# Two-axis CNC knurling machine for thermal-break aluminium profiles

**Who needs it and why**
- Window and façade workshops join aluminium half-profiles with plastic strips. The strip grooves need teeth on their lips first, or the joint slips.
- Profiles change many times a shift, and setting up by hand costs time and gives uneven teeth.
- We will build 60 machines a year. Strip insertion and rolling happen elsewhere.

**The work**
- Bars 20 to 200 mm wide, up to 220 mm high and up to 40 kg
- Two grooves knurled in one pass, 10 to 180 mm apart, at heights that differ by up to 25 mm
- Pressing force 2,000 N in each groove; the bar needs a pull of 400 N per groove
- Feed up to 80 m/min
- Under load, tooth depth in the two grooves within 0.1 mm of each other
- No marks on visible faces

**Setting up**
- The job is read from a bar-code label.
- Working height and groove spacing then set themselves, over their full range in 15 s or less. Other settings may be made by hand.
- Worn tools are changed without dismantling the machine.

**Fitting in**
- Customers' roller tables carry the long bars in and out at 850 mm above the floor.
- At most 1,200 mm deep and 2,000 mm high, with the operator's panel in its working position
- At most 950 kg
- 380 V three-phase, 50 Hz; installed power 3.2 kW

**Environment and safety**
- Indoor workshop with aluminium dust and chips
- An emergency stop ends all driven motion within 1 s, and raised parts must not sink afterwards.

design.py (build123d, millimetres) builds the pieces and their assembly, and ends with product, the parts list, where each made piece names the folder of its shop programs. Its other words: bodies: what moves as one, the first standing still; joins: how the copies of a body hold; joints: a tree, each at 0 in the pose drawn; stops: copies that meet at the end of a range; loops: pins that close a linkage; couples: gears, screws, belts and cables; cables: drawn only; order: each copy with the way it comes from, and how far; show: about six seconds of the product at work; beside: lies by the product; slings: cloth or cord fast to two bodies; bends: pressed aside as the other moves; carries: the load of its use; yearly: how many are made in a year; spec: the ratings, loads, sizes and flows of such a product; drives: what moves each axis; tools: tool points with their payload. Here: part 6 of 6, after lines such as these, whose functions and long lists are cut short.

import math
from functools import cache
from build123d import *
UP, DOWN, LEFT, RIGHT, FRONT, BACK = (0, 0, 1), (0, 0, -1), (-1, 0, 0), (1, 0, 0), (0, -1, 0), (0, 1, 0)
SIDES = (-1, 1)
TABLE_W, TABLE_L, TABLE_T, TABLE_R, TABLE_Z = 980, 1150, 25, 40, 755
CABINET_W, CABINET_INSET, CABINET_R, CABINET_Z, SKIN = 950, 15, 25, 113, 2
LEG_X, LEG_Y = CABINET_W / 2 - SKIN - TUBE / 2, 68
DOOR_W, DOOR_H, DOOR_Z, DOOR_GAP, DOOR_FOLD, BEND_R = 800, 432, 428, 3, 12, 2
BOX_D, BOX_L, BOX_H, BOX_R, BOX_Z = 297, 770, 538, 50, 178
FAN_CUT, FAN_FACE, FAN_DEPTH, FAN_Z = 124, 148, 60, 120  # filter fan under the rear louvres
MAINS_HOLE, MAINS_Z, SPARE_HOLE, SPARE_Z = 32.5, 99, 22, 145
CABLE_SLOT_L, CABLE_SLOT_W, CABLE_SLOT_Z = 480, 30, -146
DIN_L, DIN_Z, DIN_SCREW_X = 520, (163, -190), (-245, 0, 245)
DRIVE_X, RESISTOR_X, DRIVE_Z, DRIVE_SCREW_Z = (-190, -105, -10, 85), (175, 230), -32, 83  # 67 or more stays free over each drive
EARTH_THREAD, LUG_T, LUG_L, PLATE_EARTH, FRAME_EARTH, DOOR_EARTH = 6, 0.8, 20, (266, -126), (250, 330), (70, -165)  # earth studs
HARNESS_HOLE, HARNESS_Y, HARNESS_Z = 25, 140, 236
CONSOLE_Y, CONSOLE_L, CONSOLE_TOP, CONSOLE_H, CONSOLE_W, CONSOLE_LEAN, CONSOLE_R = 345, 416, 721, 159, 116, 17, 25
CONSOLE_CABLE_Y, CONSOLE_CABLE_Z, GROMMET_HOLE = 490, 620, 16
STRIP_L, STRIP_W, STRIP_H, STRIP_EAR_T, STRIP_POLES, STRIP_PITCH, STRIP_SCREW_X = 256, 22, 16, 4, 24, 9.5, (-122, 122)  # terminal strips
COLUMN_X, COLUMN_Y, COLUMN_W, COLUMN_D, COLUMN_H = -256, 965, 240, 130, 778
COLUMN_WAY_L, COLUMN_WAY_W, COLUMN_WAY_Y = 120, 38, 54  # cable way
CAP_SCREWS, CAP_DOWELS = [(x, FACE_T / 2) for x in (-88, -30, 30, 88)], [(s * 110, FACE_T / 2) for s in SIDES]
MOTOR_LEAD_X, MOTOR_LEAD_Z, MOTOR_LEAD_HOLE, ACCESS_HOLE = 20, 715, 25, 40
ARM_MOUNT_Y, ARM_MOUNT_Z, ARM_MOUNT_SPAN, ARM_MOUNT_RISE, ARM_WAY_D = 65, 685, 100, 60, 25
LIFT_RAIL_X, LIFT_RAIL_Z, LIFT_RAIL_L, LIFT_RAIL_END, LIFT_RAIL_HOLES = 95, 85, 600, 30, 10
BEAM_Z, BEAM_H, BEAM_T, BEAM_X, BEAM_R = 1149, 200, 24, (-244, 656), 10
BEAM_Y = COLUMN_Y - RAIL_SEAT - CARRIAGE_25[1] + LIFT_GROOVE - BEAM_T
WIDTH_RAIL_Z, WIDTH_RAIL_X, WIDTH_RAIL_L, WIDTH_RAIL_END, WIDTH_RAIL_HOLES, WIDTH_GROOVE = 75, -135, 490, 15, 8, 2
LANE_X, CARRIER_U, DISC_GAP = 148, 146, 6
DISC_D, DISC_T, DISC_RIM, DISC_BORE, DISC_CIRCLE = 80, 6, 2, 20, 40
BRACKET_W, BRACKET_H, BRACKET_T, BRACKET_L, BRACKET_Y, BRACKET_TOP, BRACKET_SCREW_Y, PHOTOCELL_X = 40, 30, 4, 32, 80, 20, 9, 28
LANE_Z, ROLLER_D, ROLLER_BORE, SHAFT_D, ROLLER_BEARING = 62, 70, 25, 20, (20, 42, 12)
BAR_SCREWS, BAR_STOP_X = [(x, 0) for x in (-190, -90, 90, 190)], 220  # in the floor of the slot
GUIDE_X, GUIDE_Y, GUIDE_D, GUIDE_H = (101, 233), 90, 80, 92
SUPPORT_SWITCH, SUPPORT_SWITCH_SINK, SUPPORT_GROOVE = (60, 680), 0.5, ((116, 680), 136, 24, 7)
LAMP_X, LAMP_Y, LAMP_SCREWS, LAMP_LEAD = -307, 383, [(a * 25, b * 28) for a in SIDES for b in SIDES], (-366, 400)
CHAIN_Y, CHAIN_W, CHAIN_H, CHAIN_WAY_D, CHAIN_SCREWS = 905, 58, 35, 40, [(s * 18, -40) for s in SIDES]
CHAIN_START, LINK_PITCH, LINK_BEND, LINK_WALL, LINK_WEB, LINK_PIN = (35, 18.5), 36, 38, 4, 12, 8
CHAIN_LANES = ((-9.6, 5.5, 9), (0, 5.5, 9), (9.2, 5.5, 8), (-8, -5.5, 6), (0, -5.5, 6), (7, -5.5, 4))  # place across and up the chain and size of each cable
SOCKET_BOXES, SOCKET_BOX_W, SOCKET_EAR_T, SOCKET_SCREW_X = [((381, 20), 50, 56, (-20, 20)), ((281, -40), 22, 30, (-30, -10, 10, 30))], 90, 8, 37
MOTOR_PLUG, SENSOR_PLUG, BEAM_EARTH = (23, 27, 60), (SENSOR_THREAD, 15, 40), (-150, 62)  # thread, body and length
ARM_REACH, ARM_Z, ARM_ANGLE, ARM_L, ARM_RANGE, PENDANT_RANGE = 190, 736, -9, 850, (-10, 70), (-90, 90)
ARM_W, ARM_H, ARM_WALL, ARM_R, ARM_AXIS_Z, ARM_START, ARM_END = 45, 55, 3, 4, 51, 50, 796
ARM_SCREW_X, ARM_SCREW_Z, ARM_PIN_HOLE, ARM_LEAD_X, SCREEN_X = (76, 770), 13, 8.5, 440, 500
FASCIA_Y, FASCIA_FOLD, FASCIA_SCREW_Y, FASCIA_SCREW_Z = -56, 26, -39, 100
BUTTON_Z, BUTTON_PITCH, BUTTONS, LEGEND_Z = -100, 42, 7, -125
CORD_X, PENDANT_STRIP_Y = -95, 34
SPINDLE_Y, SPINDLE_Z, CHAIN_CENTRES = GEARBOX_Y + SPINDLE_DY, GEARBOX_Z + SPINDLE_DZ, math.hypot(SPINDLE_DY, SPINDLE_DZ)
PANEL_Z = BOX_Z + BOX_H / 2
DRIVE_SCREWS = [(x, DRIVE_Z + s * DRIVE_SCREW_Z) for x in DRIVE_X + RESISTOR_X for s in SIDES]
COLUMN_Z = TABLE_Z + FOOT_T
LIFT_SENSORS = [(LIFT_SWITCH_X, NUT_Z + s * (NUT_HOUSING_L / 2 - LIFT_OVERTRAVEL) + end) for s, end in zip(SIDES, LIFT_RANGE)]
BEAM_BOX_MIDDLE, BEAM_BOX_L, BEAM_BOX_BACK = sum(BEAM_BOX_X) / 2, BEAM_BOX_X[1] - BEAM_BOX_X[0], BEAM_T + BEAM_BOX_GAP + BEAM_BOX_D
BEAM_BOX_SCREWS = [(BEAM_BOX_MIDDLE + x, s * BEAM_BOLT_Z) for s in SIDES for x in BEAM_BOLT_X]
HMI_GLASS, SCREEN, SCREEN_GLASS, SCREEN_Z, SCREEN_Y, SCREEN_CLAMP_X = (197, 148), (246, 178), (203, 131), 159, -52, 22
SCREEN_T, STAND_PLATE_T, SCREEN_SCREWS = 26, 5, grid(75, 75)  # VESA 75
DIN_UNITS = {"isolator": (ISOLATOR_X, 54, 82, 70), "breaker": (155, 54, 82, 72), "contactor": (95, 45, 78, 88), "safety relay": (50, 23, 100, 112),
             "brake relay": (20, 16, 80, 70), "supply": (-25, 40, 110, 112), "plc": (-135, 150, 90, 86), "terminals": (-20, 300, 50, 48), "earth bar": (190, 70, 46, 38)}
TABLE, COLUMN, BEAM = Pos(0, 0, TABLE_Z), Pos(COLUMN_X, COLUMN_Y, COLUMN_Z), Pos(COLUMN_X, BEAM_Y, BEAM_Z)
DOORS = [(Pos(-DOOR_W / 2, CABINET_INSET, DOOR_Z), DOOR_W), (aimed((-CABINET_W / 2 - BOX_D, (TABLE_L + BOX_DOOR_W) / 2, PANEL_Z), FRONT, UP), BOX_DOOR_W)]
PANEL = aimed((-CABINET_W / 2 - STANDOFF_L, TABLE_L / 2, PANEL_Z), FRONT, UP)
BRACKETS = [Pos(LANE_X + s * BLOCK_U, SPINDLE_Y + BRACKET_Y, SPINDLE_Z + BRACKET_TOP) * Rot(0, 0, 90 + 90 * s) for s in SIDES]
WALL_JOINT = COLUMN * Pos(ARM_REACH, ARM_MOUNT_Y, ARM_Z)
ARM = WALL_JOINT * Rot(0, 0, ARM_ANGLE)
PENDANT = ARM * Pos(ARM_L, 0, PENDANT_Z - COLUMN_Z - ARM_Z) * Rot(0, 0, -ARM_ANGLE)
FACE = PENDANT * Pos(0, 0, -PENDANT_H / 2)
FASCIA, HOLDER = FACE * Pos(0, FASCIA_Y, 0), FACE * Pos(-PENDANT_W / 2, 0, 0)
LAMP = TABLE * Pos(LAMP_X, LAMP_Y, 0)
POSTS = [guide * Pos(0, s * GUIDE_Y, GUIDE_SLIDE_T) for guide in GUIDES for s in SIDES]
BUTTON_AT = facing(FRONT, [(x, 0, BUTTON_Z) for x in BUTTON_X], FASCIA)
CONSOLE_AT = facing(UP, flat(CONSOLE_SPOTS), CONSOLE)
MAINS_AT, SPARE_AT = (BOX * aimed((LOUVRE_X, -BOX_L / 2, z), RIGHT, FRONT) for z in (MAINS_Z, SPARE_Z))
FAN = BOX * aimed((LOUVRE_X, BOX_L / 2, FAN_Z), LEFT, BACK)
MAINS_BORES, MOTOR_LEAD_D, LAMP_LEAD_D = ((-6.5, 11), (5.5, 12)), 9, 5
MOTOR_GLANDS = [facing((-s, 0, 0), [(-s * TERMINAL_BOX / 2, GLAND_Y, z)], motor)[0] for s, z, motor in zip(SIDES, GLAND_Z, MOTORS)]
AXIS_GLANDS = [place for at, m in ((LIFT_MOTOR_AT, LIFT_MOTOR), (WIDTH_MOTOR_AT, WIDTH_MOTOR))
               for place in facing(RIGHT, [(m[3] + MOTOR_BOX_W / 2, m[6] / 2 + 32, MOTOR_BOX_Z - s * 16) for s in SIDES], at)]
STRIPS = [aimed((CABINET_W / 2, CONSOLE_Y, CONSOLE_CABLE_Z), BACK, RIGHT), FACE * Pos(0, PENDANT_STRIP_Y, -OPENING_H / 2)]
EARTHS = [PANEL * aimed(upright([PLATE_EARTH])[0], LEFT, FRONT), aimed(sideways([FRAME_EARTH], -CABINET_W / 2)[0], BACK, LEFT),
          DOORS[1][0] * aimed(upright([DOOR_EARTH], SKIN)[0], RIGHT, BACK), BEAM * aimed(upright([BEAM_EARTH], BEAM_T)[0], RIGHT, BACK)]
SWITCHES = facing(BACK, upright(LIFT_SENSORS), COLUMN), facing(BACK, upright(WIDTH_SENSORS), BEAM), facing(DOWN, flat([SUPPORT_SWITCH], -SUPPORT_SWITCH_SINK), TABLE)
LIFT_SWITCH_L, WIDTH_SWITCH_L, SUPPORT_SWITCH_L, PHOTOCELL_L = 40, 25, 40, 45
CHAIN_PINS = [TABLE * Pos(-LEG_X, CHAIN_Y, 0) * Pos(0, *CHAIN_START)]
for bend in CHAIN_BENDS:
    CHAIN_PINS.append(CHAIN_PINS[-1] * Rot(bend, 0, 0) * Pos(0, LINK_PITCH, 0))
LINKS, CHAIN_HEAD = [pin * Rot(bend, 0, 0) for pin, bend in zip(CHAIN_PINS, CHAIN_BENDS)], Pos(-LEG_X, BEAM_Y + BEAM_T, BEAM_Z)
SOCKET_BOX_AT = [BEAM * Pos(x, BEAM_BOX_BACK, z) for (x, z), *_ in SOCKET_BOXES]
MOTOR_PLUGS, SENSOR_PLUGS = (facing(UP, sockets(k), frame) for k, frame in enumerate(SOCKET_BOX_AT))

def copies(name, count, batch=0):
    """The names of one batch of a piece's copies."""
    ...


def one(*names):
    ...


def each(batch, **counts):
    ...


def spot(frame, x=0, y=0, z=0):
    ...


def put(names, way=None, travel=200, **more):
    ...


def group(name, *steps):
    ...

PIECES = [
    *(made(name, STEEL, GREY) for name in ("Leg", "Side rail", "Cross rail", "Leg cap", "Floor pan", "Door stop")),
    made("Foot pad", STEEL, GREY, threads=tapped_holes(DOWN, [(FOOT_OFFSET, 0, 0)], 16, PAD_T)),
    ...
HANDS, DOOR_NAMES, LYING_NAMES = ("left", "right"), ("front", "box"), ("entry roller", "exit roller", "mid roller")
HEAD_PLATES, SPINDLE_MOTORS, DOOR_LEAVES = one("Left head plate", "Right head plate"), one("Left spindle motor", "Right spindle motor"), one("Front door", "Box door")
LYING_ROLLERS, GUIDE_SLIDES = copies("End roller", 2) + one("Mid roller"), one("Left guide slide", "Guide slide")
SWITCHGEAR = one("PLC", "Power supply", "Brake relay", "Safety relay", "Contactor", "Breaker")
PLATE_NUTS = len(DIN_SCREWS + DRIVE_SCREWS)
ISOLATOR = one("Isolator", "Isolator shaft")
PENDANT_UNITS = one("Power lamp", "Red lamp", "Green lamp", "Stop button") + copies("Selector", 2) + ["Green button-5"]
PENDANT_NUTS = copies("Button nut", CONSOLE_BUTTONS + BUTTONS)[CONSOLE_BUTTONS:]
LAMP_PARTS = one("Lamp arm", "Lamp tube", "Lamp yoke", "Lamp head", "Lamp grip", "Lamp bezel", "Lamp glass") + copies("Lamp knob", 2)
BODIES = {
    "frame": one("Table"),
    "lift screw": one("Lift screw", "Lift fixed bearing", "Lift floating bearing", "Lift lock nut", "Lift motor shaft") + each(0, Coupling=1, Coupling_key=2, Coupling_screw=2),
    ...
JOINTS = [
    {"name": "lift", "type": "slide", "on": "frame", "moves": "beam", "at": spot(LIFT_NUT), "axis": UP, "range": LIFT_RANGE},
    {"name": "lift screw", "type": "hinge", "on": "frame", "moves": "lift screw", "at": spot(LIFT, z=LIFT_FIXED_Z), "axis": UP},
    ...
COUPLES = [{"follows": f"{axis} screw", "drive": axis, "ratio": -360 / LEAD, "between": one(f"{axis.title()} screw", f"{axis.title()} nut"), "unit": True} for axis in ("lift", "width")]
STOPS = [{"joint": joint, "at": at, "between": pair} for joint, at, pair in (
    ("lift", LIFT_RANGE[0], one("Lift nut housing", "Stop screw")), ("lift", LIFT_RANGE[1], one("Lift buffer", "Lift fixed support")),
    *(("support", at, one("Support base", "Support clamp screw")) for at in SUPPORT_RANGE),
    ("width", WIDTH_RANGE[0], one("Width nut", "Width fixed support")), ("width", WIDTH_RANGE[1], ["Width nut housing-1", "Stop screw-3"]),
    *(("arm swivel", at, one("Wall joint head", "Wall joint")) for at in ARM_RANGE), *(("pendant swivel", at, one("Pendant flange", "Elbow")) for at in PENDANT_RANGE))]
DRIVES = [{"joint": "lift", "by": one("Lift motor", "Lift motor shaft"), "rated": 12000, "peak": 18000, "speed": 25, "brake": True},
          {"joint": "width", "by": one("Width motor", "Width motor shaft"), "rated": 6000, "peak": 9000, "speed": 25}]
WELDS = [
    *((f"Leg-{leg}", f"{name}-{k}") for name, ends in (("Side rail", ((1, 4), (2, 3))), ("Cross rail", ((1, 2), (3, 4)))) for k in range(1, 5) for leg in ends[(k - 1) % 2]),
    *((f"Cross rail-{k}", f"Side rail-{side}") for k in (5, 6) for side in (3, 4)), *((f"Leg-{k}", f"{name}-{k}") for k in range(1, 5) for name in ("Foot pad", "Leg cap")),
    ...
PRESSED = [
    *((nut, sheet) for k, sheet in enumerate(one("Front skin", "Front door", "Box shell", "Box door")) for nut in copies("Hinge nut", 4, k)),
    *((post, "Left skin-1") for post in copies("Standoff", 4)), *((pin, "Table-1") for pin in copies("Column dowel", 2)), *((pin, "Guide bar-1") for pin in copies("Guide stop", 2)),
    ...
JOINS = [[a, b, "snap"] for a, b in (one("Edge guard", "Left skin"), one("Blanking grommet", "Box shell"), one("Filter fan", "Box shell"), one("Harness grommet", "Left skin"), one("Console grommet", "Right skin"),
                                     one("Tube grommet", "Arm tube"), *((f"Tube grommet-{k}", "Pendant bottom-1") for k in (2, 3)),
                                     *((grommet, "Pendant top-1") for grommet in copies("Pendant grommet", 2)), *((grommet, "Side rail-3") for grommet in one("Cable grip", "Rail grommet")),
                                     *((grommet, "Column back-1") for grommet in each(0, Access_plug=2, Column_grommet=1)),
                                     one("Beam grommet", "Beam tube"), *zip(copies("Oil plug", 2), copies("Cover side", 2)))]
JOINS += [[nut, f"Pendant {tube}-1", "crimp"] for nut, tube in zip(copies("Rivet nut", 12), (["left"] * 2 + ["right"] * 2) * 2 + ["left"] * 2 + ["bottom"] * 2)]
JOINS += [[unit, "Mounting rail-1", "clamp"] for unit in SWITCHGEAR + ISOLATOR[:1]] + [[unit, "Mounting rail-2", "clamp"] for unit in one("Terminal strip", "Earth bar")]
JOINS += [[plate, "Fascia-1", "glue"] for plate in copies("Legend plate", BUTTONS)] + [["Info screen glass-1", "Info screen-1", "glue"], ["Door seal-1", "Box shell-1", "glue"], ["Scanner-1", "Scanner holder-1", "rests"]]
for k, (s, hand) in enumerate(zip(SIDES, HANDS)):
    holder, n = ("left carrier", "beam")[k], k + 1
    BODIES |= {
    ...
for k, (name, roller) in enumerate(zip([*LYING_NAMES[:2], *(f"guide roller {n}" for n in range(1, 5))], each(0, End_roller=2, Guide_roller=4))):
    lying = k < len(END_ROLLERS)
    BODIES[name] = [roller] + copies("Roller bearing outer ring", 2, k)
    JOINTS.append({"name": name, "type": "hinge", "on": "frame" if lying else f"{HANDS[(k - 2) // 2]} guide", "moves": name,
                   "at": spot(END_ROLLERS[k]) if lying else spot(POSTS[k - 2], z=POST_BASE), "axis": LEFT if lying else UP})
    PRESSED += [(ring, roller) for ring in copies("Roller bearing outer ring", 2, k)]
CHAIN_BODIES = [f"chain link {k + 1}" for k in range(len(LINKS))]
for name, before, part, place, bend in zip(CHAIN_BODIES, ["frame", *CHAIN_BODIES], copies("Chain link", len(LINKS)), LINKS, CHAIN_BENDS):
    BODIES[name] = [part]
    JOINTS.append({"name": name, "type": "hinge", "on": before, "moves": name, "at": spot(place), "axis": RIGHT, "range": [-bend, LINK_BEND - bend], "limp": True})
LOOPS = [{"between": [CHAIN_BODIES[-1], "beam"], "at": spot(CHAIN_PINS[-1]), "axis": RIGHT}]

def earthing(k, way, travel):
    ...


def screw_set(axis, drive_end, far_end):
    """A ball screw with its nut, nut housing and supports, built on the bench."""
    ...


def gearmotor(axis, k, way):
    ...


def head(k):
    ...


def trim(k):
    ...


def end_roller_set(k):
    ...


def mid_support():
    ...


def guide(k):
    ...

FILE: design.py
def hung_door(k):
    outside, inside, name = (FRONT, LEFT)[k], (BACK, RIGHT)[k], f"{DOOR_NAMES[k]} door"
    (frame, width), along = DOORS[k], Vector((RIGHT, FRONT)[k])
    leaves = list(zip(copies("Fixed leaf", 2, k), copies("Door leaf", 2, k)))
    return [group(name, put(DOOR_LEAVES[k]), put(copies("Hinge nut", 4, 2 * k + 1), inside, 30), put(copies("Latch stud", 2, k), outside, 30), *earthing(2, inside, 30) * k,
                  *[put(copies("Isolator handle nut", 2), inside, 30)] * k, put(each(k, Latch_case=1, Latch_cam=1), inside, 40), put(copies("Latch nut", 2, k), inside, 30), *(put(list(pair), outside, 30) for pair in leaves),
                  put(copies("Hinge screw", 4, 2 * k + 1), outside, 30)),
            put(f"@{name}", turn={"at": spot(frame, width - DOOR_GAP / 2, SKIN), "axis": UP, "angle": 1.6}, path=[list(along.rotate(Axis.Z, 1.6) * -20), list(Vector(outside) * 60)]),
            put(copies("Hinge screw", 4, 2 * k), outside, 60)]


ALONG_ARM, BEHIND_ARM = (Vector(way).rotate(Axis.Z, ARM_ANGLE) for way in (RIGHT, BACK))
ORDER = [
    put("Leg-1"), put("Side rail-1", LEFT), put("Leg-4", BACK), put(copies("Cross rail", 2), DOWN), put(["Leg-2", "Leg-3"], RIGHT), put("Side rail-2", RIGHT), put("Floor pan-1", UP, 600),
    put(copies("Foot pad", 4), DOWN), put(copies("Leg cap", 4), UP), put(copies("Side rail", 2, 1), UP), put(copies("Cross rail", 6)[2:], UP),
    group("front skin", put("Front skin-1"), put("Door stop-1", BACK, 80), put(copies("Hinge nut", 4), BACK, 80)), put("@front skin", FRONT), put("Rear skin-1", BACK),
    group("right skin", put("Right skin-1"), put(copies("Sheet nut", 2, PLATE_NUTS // 2), LEFT, 30)), put("@right skin", RIGHT),
    group("box", put("Box shell-1"), put("Door stop-2", RIGHT, 320), put(copies("Hinge nut", 4, 2), RIGHT, 320), put("Box lid-1", DOWN), put("Box lid-2", UP)),
    group("left skin", put("Left skin-1"), put(copies("Standoff", 4), RIGHT, 40), *earthing(1, LEFT, 40)), put("@left skin", LEFT), put("@box", LEFT),
    put(copies("Foot nut", 4), DOWN, 60), put(copies("Levelling foot", 4), DOWN),
    put("Edge guard-1", LEFT, 350), put("Harness grommet-1", LEFT, 350), put("Blanking grommet-1", FRONT, 250), put("Filter fan-1", BACK, 250), put("Console grommet-1", path=[[-100, 0, 0], [0, 150, 0], [0, 0, 200]]),
    put("Cable grip-1", UP), put("Rail grommet-1", path=[[0, 0, -30], [150, 0, 0], [0, 60, 0], [0, 0, 200]]), put("Mains gland-1", FRONT, 250), put("Mains gland nut-1", path=[[0, 150, 0], [-250, 0, 0]]),
    group("console", put("Console shell-1"), put("Console strap-1", FRONT, 60), put("Console strap-2", BACK, 60), put("Console end-1", FRONT, 30), put("Console end-2", BACK, 30),
          *(put(copies("Button nut", 4, k), path=[[0, 0, -50], [0, -25 * s, 0], [-100, 0, 0]]) for k, s in enumerate(SIDES)), put(each(0, Green_button=4, Red_button=4), UP, 80)),
    put("Barrier strip-1", RIGHT), put(copies("Strip screw", 2), RIGHT), put("@console", RIGHT), put(copies("Console screw", 2), path=[[-120, 0, 0], [0, 0, 200]]), put(copies("Console screw", 2, 1), path=[[-120, 0, 0], [0, 0, 200]]),
    group("switchgear", put("Mounting plate-1"), put(copies("Sheet nut", PLATE_NUTS), RIGHT, 30), *earthing(0, LEFT, 30),
          put(copies("Mounting rail", 2), LEFT, 30), put(copies("Mounting rail screw", 6), LEFT, 30),
          *(put(unit, FRONT, 550) for unit in [*SWITCHGEAR, ISOLATOR, *one("Terminal strip", "Earth bar")]), put(each(0, Axis_drive=2, Inverter=2, Braking_resistor=2), LEFT),
          put(copies("Drive screw", len(DRIVE_SCREWS)), LEFT)),
    put("@switchgear", LEFT, 350), put(copies("Mounting plate screw", 4), LEFT, 350), put("Door seal-1", in_place="wound"),
    group("table", put("Table-1"), put("Lamp gland-1", DOWN, 30), put("Support switch-1", DOWN, 60), put("Switch nut-5", DOWN, 60)), put("@table", UP), put(copies("Table screw", 4), UP), *end_roller_set(0), *end_roller_set(1), *mid_support(),
    group("guide bar", put("Guide bar-1"), put("T-nut-1", LEFT), put("T-nut-2", RIGHT), put(copies("Guide stop", 2), DOWN, 40)),
    put("@guide bar", UP), put(copies("Guide bar screw", len(BAR_SCREWS)), UP),
    group("column", put("Column face-1"), put(copies("Rail pad", 2), FRONT), put("Column side-1", LEFT), put("Column arm side-1", RIGHT), put(copies("Column rib", 2), BACK), put("Column back-1", BACK), put("Column foot-1", DOWN),
          put(copies("Lift switch", 2), BACK), put(copies("Switch nut", 2), BACK), put(each(0, Access_plug=2, Column_grommet=1), BACK, 40), put(copies("Stop screw", 2), FRONT)),
    put("@column", UP), put(copies("Column dowel", 2), UP, 900), put(copies("Column bolt", 8), UP, 900),  # set plumb with shim foil under its faced foot
    put(copies("Lift rail", 2), FRONT), put(copies("Lift rail screw", 2 * LIFT_RAIL_HOLES), FRONT), put(copies("Lift carriage", 4), UP, 600),
    screw_set("Lift", UP, DOWN), put("@Lift screw set", FRONT), put(copies("Lift support screw", 6), FRONT), put("Column cap-1", UP), put(copies("Cap screw", len(CAP_SCREWS)), UP),
    put(copies("Cap dowel", 2), UP), *gearmotor("Lift", 0, UP),  # each motor's plate is clocked true to its screw, and then reamed for its dowels
    group("beam", put("Beam-1"), put(copies("Width switch", 2), BACK, 50), put(copies("Switch nut", 2, 1), BACK, 50), put(copies("Stop screw", 2, 1), FRONT, 50),
          put(copies("Spacer dowel", 4), FRONT, 50), put("Grease nipple-1", UP, 30), *(put(part, BACK, 30) for part in ("Earth washer-4", "Earth lug-4", "Earth screw-1")),
          group("beam box", put("Beam tube-1"), put("Beam tube end-1", LEFT, 30), put("Beam tube end-2", RIGHT, 30), put("Beam flange-1", DOWN, 50), put("Beam flange-2", UP, 50)),
          put("@beam box", BACK, 100), put(copies("Beam flange screw", len(BEAM_BOX_SCREWS)), BACK, 100), put(one("Beam grommet", "Motor sockets", "Sensor sockets"), BACK, 80),
          put(copies("Beam back screw", 6)[2:], BACK, 80), put(each(0, Motor_plug=2, Sensor_plug=4), UP, 150)),
    put("@beam", FRONT), put(copies("Beam screw", 16), FRONT), put(copies("Lift housing screw", 4), FRONT),
    group("cable chain", put("Chain foot-1"), *(put(part, in_place="opened") for part in each(0, Chain_link=len(LINKS), Chain_head=1))),  # each fork is sprung over its pins
    put("@cable chain", LEFT, 400), put(copies("Beam back screw", 2), BACK, 300), put(copies("Chain screw", 2), path=[[0, 0, 60], [-400, 0, 0]]),
    put(copies("Width rail", 2), FRONT), put(copies("Width rail screw", 2 * WIDTH_RAIL_HOLES), FRONT), put(copies("Width carriage", 4), LEFT, 600),
    screw_set("Width", LEFT, RIGHT), put("@Width screw set", FRONT), put(copies("Width support screw", 6), FRONT), put("Motor plate-1", LEFT), put(copies("Motor plate screw", 3), LEFT),
    put(copies("Motor plate dowel", 2), LEFT), *gearmotor("Width", 1, LEFT), put(copies("Datum spacer", 2), FRONT), put(copies("Spacer screw", 6), FRONT),
    put(copies("Carrier", 2), FRONT), put(copies("Carrier screw", 32), FRONT), put(copies("Width housing screw", 4), FRONT),
    *trim(0), *trim(1), *head(0), *head(1), *guide(0), *guide(1),
    put(LAMP_PARTS, path=[[0, 0, 20], [-600, 0, 0]]), put(copies("Lamp screw", 4), UP, 100),
    put(one("Wall joint", "Wall joint head"), RIGHT, 700), put(copies("Wall joint screw", 4), RIGHT, 700),
    group("pendant", put("Pendant top-1"), put("Pendant grommet-1", UP, 30), put("Pendant grommet-2", DOWN, 30), put(one("Elbow", "Pendant flange"), UP),
          put(copies("Pendant flange screw", 4), DOWN, 100), put("Pendant corner-1", RIGHT, 60), put("Pendant corner-4", LEFT, 60), put(one("Pendant left", "Pendant right"), DOWN, 60),
          group("pendant bottom", put("Pendant bottom-1"), put(copies("Handle bracket", 2), DOWN, 60), put(copies("Handle screw", 4), UP, 100), put("Pendant corner-2", RIGHT, 60),
                put("Pendant corner-3", LEFT, 60), put("Tube grommet-2", DOWN, 30), put("Tube grommet-3", UP, 30), put(copies("Rivet nut", 2, 5), UP, 30),
                put("Barrier strip-2", UP, 30), put(copies("Strip screw", 2, 1), UP, 30)),
          put("@pendant bottom", DOWN, 60),
          *(put(copies("Rivet nut", 2, k), path=[[-30 * s, 0, 0], [0, 150, 0]]) for k, s in enumerate(SIDES)), put(copies("Rivet nut", 4, 1), BACK, 40), put(copies("Rivet nut", 2, 4), LEFT, 40),
          put(copies("Corner screw", 8), BACK, 40), put("Fascia-1", FRONT, 60), *(put(copies("Fascia screw", 2, k), path=[[-30 * s, 0, 0], [0, 150, 0]]) for k, s in enumerate(SIDES)),
          put(one("Touchscreen", "Touchscreen glass"), FRONT, 80), put(copies("Touchscreen screw", 4), BACK, 150), put(PENDANT_UNITS, FRONT, 80), put(PENDANT_NUTS, BACK, 150),
          put(copies("Legend plate", BUTTONS), FRONT, 60), put("Pendant back-1", BACK, 40), put(copies("Pendant back screw", 4), BACK, 40),
          put("Handle bar-1", RIGHT, 400), put(copies("Handle bar screw", 2), DOWN, 30),
          put("Scanner holder-1", LEFT, 60), put(copies("Holder screw", 2), LEFT, 120)),
    put("Arm tube-1", ALONG_ARM), put(copies("Arm screw", 2), BEHIND_ARM), put("@pendant", ALONG_ARM), put(copies("Arm screw", 2, 1), BEHIND_ARM), put("Tube grommet-1", UP, 400),
    put("Screen clamp-1", path=[[0, 0, 11], list(BEHIND_ARM * 250)]), put("Clamp knob-1", path=[[0, 0, -40], [0, 250, 0]]),
    put(one("Info screen", "Info screen glass"), -BEHIND_ARM, 300), put(copies("Screen screw", 4), BEHIND_ARM),
    put("Scanner-1", path=[[0, 0, 135], [0, -400, 0]]), *hung_door(0), *hung_door(1), put("Isolator handle-1", LEFT, 60), put(copies("Isolator handle screw", 2), LEFT, 60),
    put("Mains plug-1", FRONT, 600),
]


def cable(d, *route, finish="black rubber"):
    """A cable along corners (x, y, z) or (x, y, z, bend radius); a body's name stands before the corners that it carries."""
    corners, body = [], "frame"
    for item in route:
        if isinstance(item, str):
            body = item
        else:
            corners.append((body, Vector(*item[:3]), item[3] if len(item) > 3 else 3.6 * d))
    runs = [b[1] - a[1] for a, b in zip(corners, corners[1:])]
    ways = [run.normalized() for run in runs]
    cuts = [0, *(corner[2] * math.tan(math.radians(a.get_angle(b)) / 2) for corner, a, b in zip(corners[1:], ways, ways[1:])), 0]
    through = [(*corners[0][:2], ways[0])]
    for k in range(1, len(ways)):
        cut = cuts[k] * min(1, *((runs[i].length - 1) / max(cuts[i] + cuts[i + 1], 1) for i in (k - 1, k)))
        body, corner, _ = corners[k]
        through += [(body, corner - ways[k - 1] * cut, ways[k - 1]), (body, corner + ways[k] * cut, ways[k])] if cut > 0.5 else [(body, corner, ways[k])]
    through.append((*corners[-1][:2], ways[-1]))
    return {"d": d, "finish": finish, "through": [[body, [round(v, 2) for v in p], [round(v, 3) for v in way]] for body, p, way in through]}


def on_panel(x, depth, z):
    return spot(PANEL, x, -depth, z)


def terminal(name, side, along=0, depth=30):
    """Place of a terminal on the top (1) or the bottom (-1) of a unit or drive: along the panel, in front of it and up it."""
    if name not in DIN_UNITS:
        return DRIVE_X[DRIVE_NAMES.index(name)] + along, depth, DRIVE_Z + side * (DRIVE_SCREW_Z - 10)
    x, _, height, _ = DIN_UNITS[name]
    return x + along, depth, DIN_Z[name in ("terminals", "earth bar")] + side * height / 2


def jumper(d, start, end, level, finish="black rubber"):
    """A lead between two terminals, which runs across at a level."""
    corners = [start, (*start[:2], level), (*end[:2], level), end]
    return cable(d, *(on_panel(*p) for p, after in zip(corners, [*corners[1:], None]) if p != after), finish=finish)


def from_slot(start, rise=0):
    """The way from a terminal through the slot into the cabinet."""
    x, depth, _ = start
    return [on_panel(*start), on_panel(x, depth, CABLE_SLOT_Z + rise), on_panel(x, -150, CABLE_SLOT_Z + rise)]


def through_chain(start, lane, *beyond):
    """A lead from the mounting plate up through the chain, and on along corners on the beam."""
    across, rise, d = lane
    x, y, z = across - LEG_X, CHAIN_Y - rise, PANEL_Z + CABLE_SLOT_Z
    links = [item for body, place in zip(CHAIN_BODIES, LINKS) for item in (body, spot(place, across, LINK_PITCH / 2, rise))]
    return cable(d, *start, (x + 110, y, z + 60 + 3 * across), (x, y, z + 220), (x, y, TABLE_Z + CHAIN_START[1] + rise), *links,
                 "beam", (x, BEHIND_BEAM + rise, CHAIN_PINS[-1].position.Z + 16), *beyond)


def along_beam(lane, y, z, *end):
    """Up behind the beam, along its top at y and z, and back over its box."""
    x, rise = lane[0] - LEG_X, BEHIND_BEAM + lane[1]
    return [(x, rise, z + 30), (-365, y, z + 14), (-310, y, z), (-105, y, z), *end]


def to_column(start, x):
    return [*from_slot(start), (x, COLUMN_LANE_Y, PANEL_Z + CABLE_SLOT_Z + 80), (x, COLUMN_LANE_Y, TABLE_Z)]


def from_plug(place, sizes, rise):
    return ["beam", spot(place, z=sizes[2]), spot(place, z=sizes[2] + rise)]


def into(gland, reach):
    """The last two corners of a lead that enters a terminal box."""
    return [spot(gland, z=25 + reach), spot(gland, z=-20)]


def on_lug(k):
    return [spot(EARTHS[k], 0, LUG_L + 14, 3), spot(EARTHS[k], 0, LUG_L, 3)]


def pole(k):
    return (k - (STRIP_POLES - 1) / 2) * STRIP_PITCH


def sheath_end(first):
    return spot(STRIPS[1], pole(first + (SCREEN_POLES - 1) / 2), 8, STRIP_H + 45)


def cores(start, end, level, depth):
    """The three phases between two units' terminals, as single cores."""
    return [jumper(3, terminal(*start, 12 * k, depth + 4 * k), terminal(*end, 12 * k, depth + 4 * k), level) for k in (-1, 0, 1)]


def button_wires(body, strip_at, buttons):
    """A wire from each terminal of each button to a pole of the barrier strip; a button is its place and its terminals' offsets along the row."""
    along = strip_at.x_axis.direction
    tails = [[Vector(spot(place, z=z)) + along * offset for z in (-42, -60)] for place, offsets in buttons for offset in offsets]
    poles = [[spot(strip_at, pole(k), 5 if body == "frame" else -5, z) for z in (STRIP_H + 14, STRIP_H / 2)] for k in range(SCREEN_POLES, STRIP_POLES - SCREEN_POLES)]
    return [cable(2, body, *map(tuple, tail), *end, finish=CONTROL_BLUE) for tail, end in zip(tails, poles)]


def screen_cores(first):
    """24 V, 0 V and the data pair of a screen, from the end of its lead's sheath to poles of their own."""
    return [cable(2, "pendant", sheath_end(first), spot(STRIPS[1], pole(k), -5, STRIP_H + 12), spot(STRIPS[1], pole(k), -5, STRIP_H / 2), finish=CONTROL_BLUE) for k in range(first, first + SCREEN_POLES)]


DRIVE_NAMES, SCREEN_POLES = ("lift", "width", "left", "right"), 4
COLUMN_LANE_Y, BEHIND_BEAM, ON_BEAM = COLUMN_Y + COLUMN_WAY_Y + 4, BEAM_Y + BEAM_T + 25, BEAM_Z + BEAM_H / 2 + 5
GLAND_X, GLAND_LEVEL = spot(MAINS_AT)[0], BOX_Z + MAINS_Z
ARM_LEVEL, LEAD_LEVEL, UNDER_BEAM = COLUMN_Z + ARM_MOUNT_Z, COLUMN_Z + MOTOR_LEAD_Z, BEAM_Z - BEAM_H / 2 - 14
EYES = [spot(bracket, PHOTOCELL_X, 0, PHOTOCELL_L - 18) for bracket in BRACKETS]
HMI_BACK, BEHIND_BOX = FASCIA_Y + 38, BEAM_Y + BEAM_BOX_BACK
TOP_LEVEL, SIGNAL_LEVEL, POWER_LEVEL, LOW_LEVEL = DIN_Z[0] + 70, DIN_Z[0] - 70, DRIVE_Z + 100, DRIVE_Z - 100
YELLOW_GREEN, CONTROL_BLUE = "#9cc030 plastic", "blue plastic"

# Supply rails
#   380 V three-phase, 16 A: plug, 5 x 1.5 mm2 cord, main switch, breaker; the contactor passes it to the four drives (7 A in all, 11 A peak)
#   earth: the cord's core passes the isolator's unswitched terminal to the earth bar. From there a wire of its own goes to each drive, and on in its motor's lead,
#     to the power supply, to studs on plate, cabinet and box door, and through the chain to the beam
#   24 V, 5 A: the power supply behind the breaker feeds PLC, relays and the terminal strip, and from there brake, sensors, buttons, screens, fan and lamp (3.8 A)
#   5 V, 0.5 A: the touchscreen's port feeds the scanner
# Loads and inputs
#   lift motor (1.2 A, 2 A peak): lift drive, 4 x 1 mm2 lead up the column; its second lead ends on the terminal strip, with the encoder to that drive and the brake to the brake relay
#   width motor (0.7 A, 1.1 A peak): width drive, 4 x 1 mm2 lead unbroken through the chain; its encoder lead ends on the terminal strip, and goes on to that drive
#   spindle motors (2.5 A, 3.8 A peak): one inverter each; a shielded 4 x 1 mm2 lead runs unbroken through the chain and along the beam to a socket, where the head's lead plugs in
#   console buttons: barrier strip, a lead across the cabinet, PLC inputs; pendant buttons and lamps: poles 5 to 20 of their barrier strip, the harness through column and arm, PLC
#   second screen and touchscreen: 24 V and data from poles 1 to 4 and 21 to 24; scanner: the touchscreen's port
#   filter fan: two wires from the terminal strip; it blows the 200 W of the drives out through the louvres with a rise of 15 K
#   stop button: two channels of the harness to the safety relay. At once it has all four drives brake, the inverters into their resistors; 0.8 s later it drops both safe-torque-off
#     channels of each drive, the contactor and the brake relay. The pendant's green button resets it, and only if the contactor's mirror contact has closed
# A lead of several cores is one cable, and the ducts and ties that hold the leads in box, cabinet and column and on the beam are left out
CABLES = [
    # Mains cord and pendant harness
    cable(MAINS_BORES[0][1], (-250, 420, 28), (-250, 350, 28), (-340, 240, 6), (-450, 175, 6), (-505, 160, 150), (-560, 150, 128), (GLAND_X - 6.5, 122, 150), (GLAND_X - 6.5, 122, GLAND_LEVEL),
          (GLAND_X - 6.5, 250, GLAND_LEVEL), on_panel(300, 60, TOP_LEVEL + 22), on_panel(*terminal("isolator", 1, 15)[:2], TOP_LEVEL + 22), on_panel(*terminal("isolator", 1, 15))),

    cable(12, on_panel(110, 48, DIN_Z[1]), (GLAND_X + 5.5, 465, GLAND_LEVEL - 12), (GLAND_X + 5.5, 260, GLAND_LEVEL), (GLAND_X + 5.5, 102, GLAND_LEVEL), (-535, HARNESS_Y, HARNESS_Z),
          (-300, HARNESS_Y, HARNESS_Z), (COLUMN_X + 44, COLUMN_LANE_Y, HARNESS_Z), (COLUMN_X + 44, COLUMN_LANE_Y, ARM_LEVEL - 150), (COLUMN_X + 44, COLUMN_Y + ARM_MOUNT_Y, ARM_LEVEL),
          spot(WALL_JOINT, 0, 0, ARM_MOUNT_Z - ARM_Z), "arm", spot(ARM, 0, 0, ARM_AXIS_Z), spot(ARM, 200, -5, ARM_AXIS_Z), spot(ARM, ARM_L, -3, ARM_AXIS_Z),
          "pendant", spot(PENDANT, 0, -3, -70), spot(FACE, 0, PENDANT_STRIP_Y + 5, 50), spot(STRIPS[1], 0, 5, STRIP_H)),
    # Lift motor and limit switches
    *(cable(d, *to_column(start, x), (x, COLUMN_LANE_Y, LEAD_LEVEL), (x, 1150, LEAD_LEVEL), (-80, 1125 + off, 1590), (-122, 1080 + off, 1686 + 2 * off), *into(gland, 34))
      for d, start, x, off, gland in ((8, terminal("lift", -1, 10, 70), COLUMN_X + MOTOR_LEAD_X + 4, 0, AXIS_GLANDS[0]),
                                      (6, terminal("terminals", 1, -140, 30), COLUMN_X + MOTOR_LEAD_X - 5, -10, AXIS_GLANDS[1]))),
    *(cable(4, *to_column(terminal("terminals", 1, -120 + 10 * k, 20), COLUMN_X + x + 12 * k), (COLUMN_X + x + 12 * k, COLUMN_LANE_Y, COLUMN_Z + z - 50),
            spot(COLUMN, x, 60, z), spot(COLUMN, x, LIFT_SWITCH_L, z)) for k, (x, z) in enumerate(LIFT_SENSORS)),
    # The support's switch under the table
    cable(4, *from_slot(terminal("terminals", 1, -45, 24), -6), (*SUPPORT_SWITCH, 440), spot(SWITCHES[2][0], z=SUPPORT_SWITCH_L)),
    # Through the chain: both spindle leads side by side along the beam to their sockets; they don't sag before the rail
    *(through_chain(from_slot(terminal(name, -1, 0, 70)), lane, *along_beam(lane, y, ON_BEAM, (-70, BEHIND_BOX + depth, ON_BEAM),
                    spot(SOCKET_BOX_AT[0], -100, depth, 8), spot(SOCKET_BOX_AT[0], -SOCKET_BOX_W / 2, depth, 8)))
      for name, lane, y, depth in zip(HANDS, CHAIN_LANES, (BEAM_Y + 5, BEAM_Y + 14.5), (40, 28))),
    # The width motor's two leads, the sensors' lead and the beam's earth
    *(through_chain(from_slot(start), lane, (lane[0] - LEG_X, BEHIND_BEAM + lane[1], 1180 + off), (-520, 950 + off, 1185 + off), (-570, 985 + off, 1120), *into(gland, 50 + off))
      for start, lane, off, gland in zip((terminal("width", -1, 0, 70), terminal("terminals", 1, -90, 26)), CHAIN_LANES[2:], (12, 0), AXIS_GLANDS[2:])),
    through_chain(from_slot(terminal("terminals", 1, -70, 26)), CHAIN_LANES[4], *along_beam(CHAIN_LANES[4], BEAM_Y + 10, ON_BEAM + 7, (-95, BEHIND_BOX + 11, ON_BEAM + 7),
                  spot(SOCKET_BOX_AT[1], -105, 11, 0), spot(SOCKET_BOX_AT[1], -SOCKET_BOX_W / 2, 11, 0))),
    through_chain(from_slot(terminal("earth bar", 1, -25, 24)), CHAIN_LANES[5], spot(EARTHS[3], -10, LUG_L + 50, 16), *on_lug(3)) | {"finish": YELLOW_GREEN},
    # The width limit switches to their plugs
    cable(3, *from_plug(SENSOR_PLUGS[0], SENSOR_PLUG, 80), (-60, 950, ON_BEAM - 4), (-120, BEAM_Y + 17, ON_BEAM + 7), (-310, BEAM_Y + 17, ON_BEAM + 7), (-392, BEAM_Y + 22, ON_BEAM + 7),
          (-392, BEAM_Y + BEAM_T + 8, ON_BEAM - 20), (-392, BEAM_Y + BEAM_T + 8, BEAM_Z), (*spot(SWITCHES[1][0], z=WIDTH_SWITCH_L + 11), 9), spot(SWITCHES[1][0], z=WIDTH_SWITCH_L)),
    cable(3, *from_plug(SENSOR_PLUGS[1], SENSOR_PLUG, 24), (-30, BEHIND_BOX + 30, 1188), spot(SWITCHES[1][1], z=BEAM_BOX_BACK + 30), spot(SWITCHES[1][1], z=WIDTH_SWITCH_L)),
    # From the plugs in loops to both heads
    cable(MOTOR_LEAD_D, *from_plug(MOTOR_PLUGS[0], MOTOR_PLUG, 48), (70, 880, 1312), "left head", (124, 750, 1295), (120, 616, 1262), (146, 580, 1205), *into(MOTOR_GLANDS[0], 34)),
    cable(5, *from_plug(SENSOR_PLUGS[2], SENSOR_PLUG, 135), (20, 880, 1306), "left head", (110, 766, 1282), (110, 766, UNDER_BEAM), (*EYES[0][:2], UNDER_BEAM - 24), EYES[0]),
    cable(MOTOR_LEAD_D, *from_plug(MOTOR_PLUGS[1], MOTOR_PLUG, 48), (110, 840, 1312), (140, 730, 1310), "right head", (130, 629, 1275), (142, 584, 1226), *into(MOTOR_GLANDS[1], 28)),
    cable(5, *from_plug(SENSOR_PLUGS[3], SENSOR_PLUG, 130), (150, 930, 1306), (230, 960, 1260), (200, BEHIND_BOX + 12, 1200), (190, BEHIND_BOX + 12, UNDER_BEAM), (146, 903, UNDER_BEAM),
          (150, 810, UNDER_BEAM - 30), "right head", (*EYES[1][:2], UNDER_BEAM - 4), EYES[1]),
    # Console, lamp, scanner and screens
    cable(8, *from_slot(terminal("terminals", 1, -20, 24)), (300, CONSOLE_CABLE_Y, PANEL_Z + CABLE_SLOT_Z), (380, CONSOLE_CABLE_Y, CONSOLE_CABLE_Z),
          spot(STRIPS[0], CONSOLE_CABLE_Y - CONSOLE_Y, 0, 50), spot(STRIPS[0], 70, -6, 50), spot(STRIPS[0], 70, -6, STRIP_H)),
    *button_wires("frame", STRIPS[0], [(place, (-5, 5)) for place in CONSOLE_AT]),
    *button_wires("pendant", STRIPS[1], [(place, (-5, 5)) for place in BUTTON_AT[:-1]] + [(BUTTON_AT[-1], (-7, -2.5, 2.5, 7))]),
    cable(5, "pendant", spot(FACE, 95, HMI_BACK, -20), spot(FACE, 95, PENDANT_STRIP_Y + 8, -20), sheath_end(STRIP_POLES - SCREEN_POLES)), *screen_cores(STRIP_POLES - SCREEN_POLES),
    cable(LAMP_LEAD_D, *from_slot(terminal("terminals", 1, 110, 24))[:2], (LAMP_LEAD[0], 485, PANEL_Z + CABLE_SLOT_Z), (*LAMP_LEAD, 420), (*LAMP_LEAD, TABLE_Z + 30), spot(LAMP, -40, 4, 62), spot(LAMP, -20, 0, 62)),
    cable(4, "pendant", spot(HOLDER, -108, 0, -97), *((*spot(HOLDER, x, 0, z), 90) for x, z in ((-114, -132), (-70, -205), (-88, -300), (4, -322))),
          (*spot(FACE, CORD_X, 0, -262), 60), spot(FACE, CORD_X, 0, -125), spot(FACE, CORD_X, 22, -70), spot(FACE, CORD_X, 22, -20), spot(FACE, CORD_X, HMI_BACK, -20)),
    cable(4, "arm", spot(ARM, ARM_LEAD_X, SCREEN_Y + SCREEN_T, SCREEN_Z - 40), spot(ARM, ARM_LEAD_X, 0, SCREEN_Z - 40), spot(ARM, ARM_LEAD_X, 0, ARM_AXIS_Z + 8), spot(ARM, ARM_LEAD_X + 80, 7, ARM_AXIS_Z),
          (*spot(ARM, ARM_L, 7, ARM_AXIS_Z), 40), "pendant", spot(PENDANT, 0, 7, -70), spot(FACE, -95, PENDANT_STRIP_Y + 8, 20), sheath_end(0)), *screen_cores(0),
    # On the mounting plate: power, which runs further out from the plate than the signals
    *cores(("isolator", -1), ("breaker", -1), SIGNAL_LEVEL + 10, 44), *cores(("breaker", 1), ("contactor", 1), TOP_LEVEL - 10, 34), *cores(("breaker", 1), ("supply", 1), TOP_LEVEL + 10, 50),
    *(core for k, name in enumerate(DRIVE_NAMES) for core in cores(("contactor", -1), (name, 1), POWER_LEVEL + 6 - 4 * k, 66)),
    *(jumper(5, terminal(name, -1, 28, 40), (x, 12, terminal(name, -1)[2]), LOW_LEVEL + 12 - 6 * k) for k, (name, x) in enumerate(zip(HANDS, RESISTOR_X))),
    # Earth
    *(cable(3, *(on_panel(*p) for p in route), *end, finish=YELLOW_GREEN) for route, end in (
        ([terminal("isolator", -1, 22), (237, 30, SIGNAL_LEVEL), (262, 30, POWER_LEVEL), (262, 30, LOW_LEVEL + 20), (215, 20, LOW_LEVEL - 10), terminal("earth bar", 1, 25, 20)], []),
        *(([terminal("earth bar", 1, 8 * k - 17, 20), (173 + 8 * k, 20, LOW_LEVEL), (173 + 8 * k, 100 + 6 * k, LOW_LEVEL), (x, 100 + 6 * k, LOW_LEVEL), terminal(name, -1, 0, 100 + 6 * k)], [])
          for k, (name, x) in enumerate(zip(DRIVE_NAMES, DRIVE_X))),
        ([terminal("earth bar", 1, 16, 12), (206, 12, LOW_LEVEL - 10), (202, 40, LOW_LEVEL + 10), (202, 40, POWER_LEVEL + 12), (-10, 40, POWER_LEVEL + 12), terminal("supply", -1, 15, 40)], []),
        ([terminal("earth bar", -1, 25, 16), (215, 16, -225), (PLATE_EARTH[0], 16, -225), (PLATE_EARTH[0], 16, -175)], on_lug(0)),
        ([terminal("earth bar", -1, 5, 16), (195, 16, -238), (325, 16, -238)], on_lug(1)),
        ([terminal("earth bar", -1, -15, 16), (175, 16, -254), (-250, 190, -254), (-280, 235, -205)], ["box door", *on_lug(2)]))),
    # 24 V and signals; the safety relay has a lead to each drive, and the contactor's coil and mirror contact have one each
    *(jumper(3, terminal(a, 1, p, depth), terminal(b, 1, q, depth), TOP_LEVEL + rise, finish=CONTROL_BLUE) for a, p, b, q, depth, rise in (
        ("supply", -10, "plc", 60, 30, 0), ("supply", 10, "safety relay", -6, 20, 2), ("safety relay", 6, "contactor", -16, 64, -4), ("safety relay", 6, "contactor", -16, 22, -4),
        ("safety relay", -6, "brake relay", 0, 40, -4), ("plc", 40, "brake relay", 0, 26, 10))),
    *(jumper(3, terminal("plc", -1, -15 + 12 * k, 10 + 4 * k), terminal(name, 1, -26, 34), SIGNAL_LEVEL, finish=CONTROL_BLUE) for k, name in enumerate(DRIVE_NAMES)),
    *(jumper(5, terminal("safety relay", -1, 0, 14 + 6 * k), terminal(name, 1, 26, 34), SIGNAL_LEVEL - 7, finish=CONTROL_BLUE) for k, name in enumerate(DRIVE_NAMES)),
    *(cable(2, spot(FAN, x, -54, -FAN_DEPTH), spot(FAN, x, -54, -FAN_DEPTH - 30), on_panel(*end[:2], -240), on_panel(*end), finish=CONTROL_BLUE)
      for x, end in ((-54, terminal("terminals", -1, -140, 26)), (-48, terminal("terminals", -1, -134, 32)))),
    *(jumper(4, terminal(name, -1, -18, 40), terminal("terminals", 1, along, 40), LOW_LEVEL, finish=CONTROL_BLUE) for name, along in (("lift", -148), ("width", -97))),
    cable(8, *(on_panel(*p) for p in (terminal("plc", -1, -65, 50), (-200, 50, SIGNAL_LEVEL - 5), (-245, 50, POWER_LEVEL - 20), (-245, 50, LOW_LEVEL), (-160, 90, DIN_Z[1]), (-160, 48, DIN_Z[1]))), finish=CONTROL_BLUE),
    *(cable(3, *(on_panel(*p) for p in (terminal(name, 1, 0, depth), terminal(name, 1, 0, depth)[:2] + (TOP_LEVEL + 5,), (x, 150, TOP_LEVEL + 5), (x, 150, DIN_Z[1]), (x, 48, DIN_Z[1]))), finish=CONTROL_BLUE)
      for name, depth, x in (("safety relay", 85, 50), ("brake relay", 52, 20), ("supply", 70, -25))),
]
product = {
    "name": "Two-axis CNC knurling machine for thermal-break aluminium profiles",
    "yearly": 60,
    "pieces": {name: piece for entry in PIECES for name, piece in entry.items()},
    "bodies": BODIES,
    # MIG welds, stitched on the sheets. Dowels are m6 in reamed holes and go in with retaining compound, and the set screws and disc screws with thread locker
    "joins": [[a, b, "weld"] for a, b in WELDS] + [[a, b, "press"] for a, b in PRESSED] + JOINS,
    # The end rollers can also be shifted along their shafts by the collars, the spindle blocks slide to tension the chains, the lamp's arm bends and the main switch turns; all stand as set
    "joints": JOINTS,
    "loops": LOOPS,
    "stops": STOPS,
    "couples": COUPLES,
    "slings": [[name, "frame", "support"] for name in one("Long bellows", "Short bellows")],
    "bends": [one("Door seal", "Box door")],
    "drives": DRIVES,
    "tools": [{"on": f"Knurling disc-{k + 1}", "at": [LANE_X + s * (DISC_GAP + DISC_RIM) / 2, SPINDLE_Y, SPINDLE_Z - DISC_D / 2], "payload_kg": 40} for k, s in enumerate(SIDES)],
    "cables": CABLES,
    "order": ORDER,
    "beside": ["Mains plug-1"],
    "carries": [{"on": LYING_ROLLERS, "newtons": 400}],
    "show": [
        {"move": {"lift": 190, "width": -170, "support": -130, "left guide": -165, "right guide": -30}, "seconds": 1.6},
        {"move": {"lift": 40}, "seconds": 1.2},
        {"move": {"left spindle": 1440, "right spindle": 1440, **{name: 1440 * DISC_D / ROLLER_D for name in LYING_NAMES},
                  **{f"guide roller {k + 1}": (1440, -1440)[k // 2] * DISC_D / GUIDE_D for k in range(len(POSTS))}}, "seconds": 2.5, "steady": True},
        {"move": {"lift": 0, "width": 0, "support": 0, "left guide": 0, "right guide": 0}, "seconds": 1.2},
    ],
    "spec": {"size": [None, 1200, 2000], "grams": 950000, "volts": 380, "watts": 3200,
             "loads": [{"on": "Mid roller-1", "newtons": 4000, "way": DOWN}, *({"on": disc, "newtons": 2000, "way": UP} for disc in copies("Knurling disc", 2))]},
}
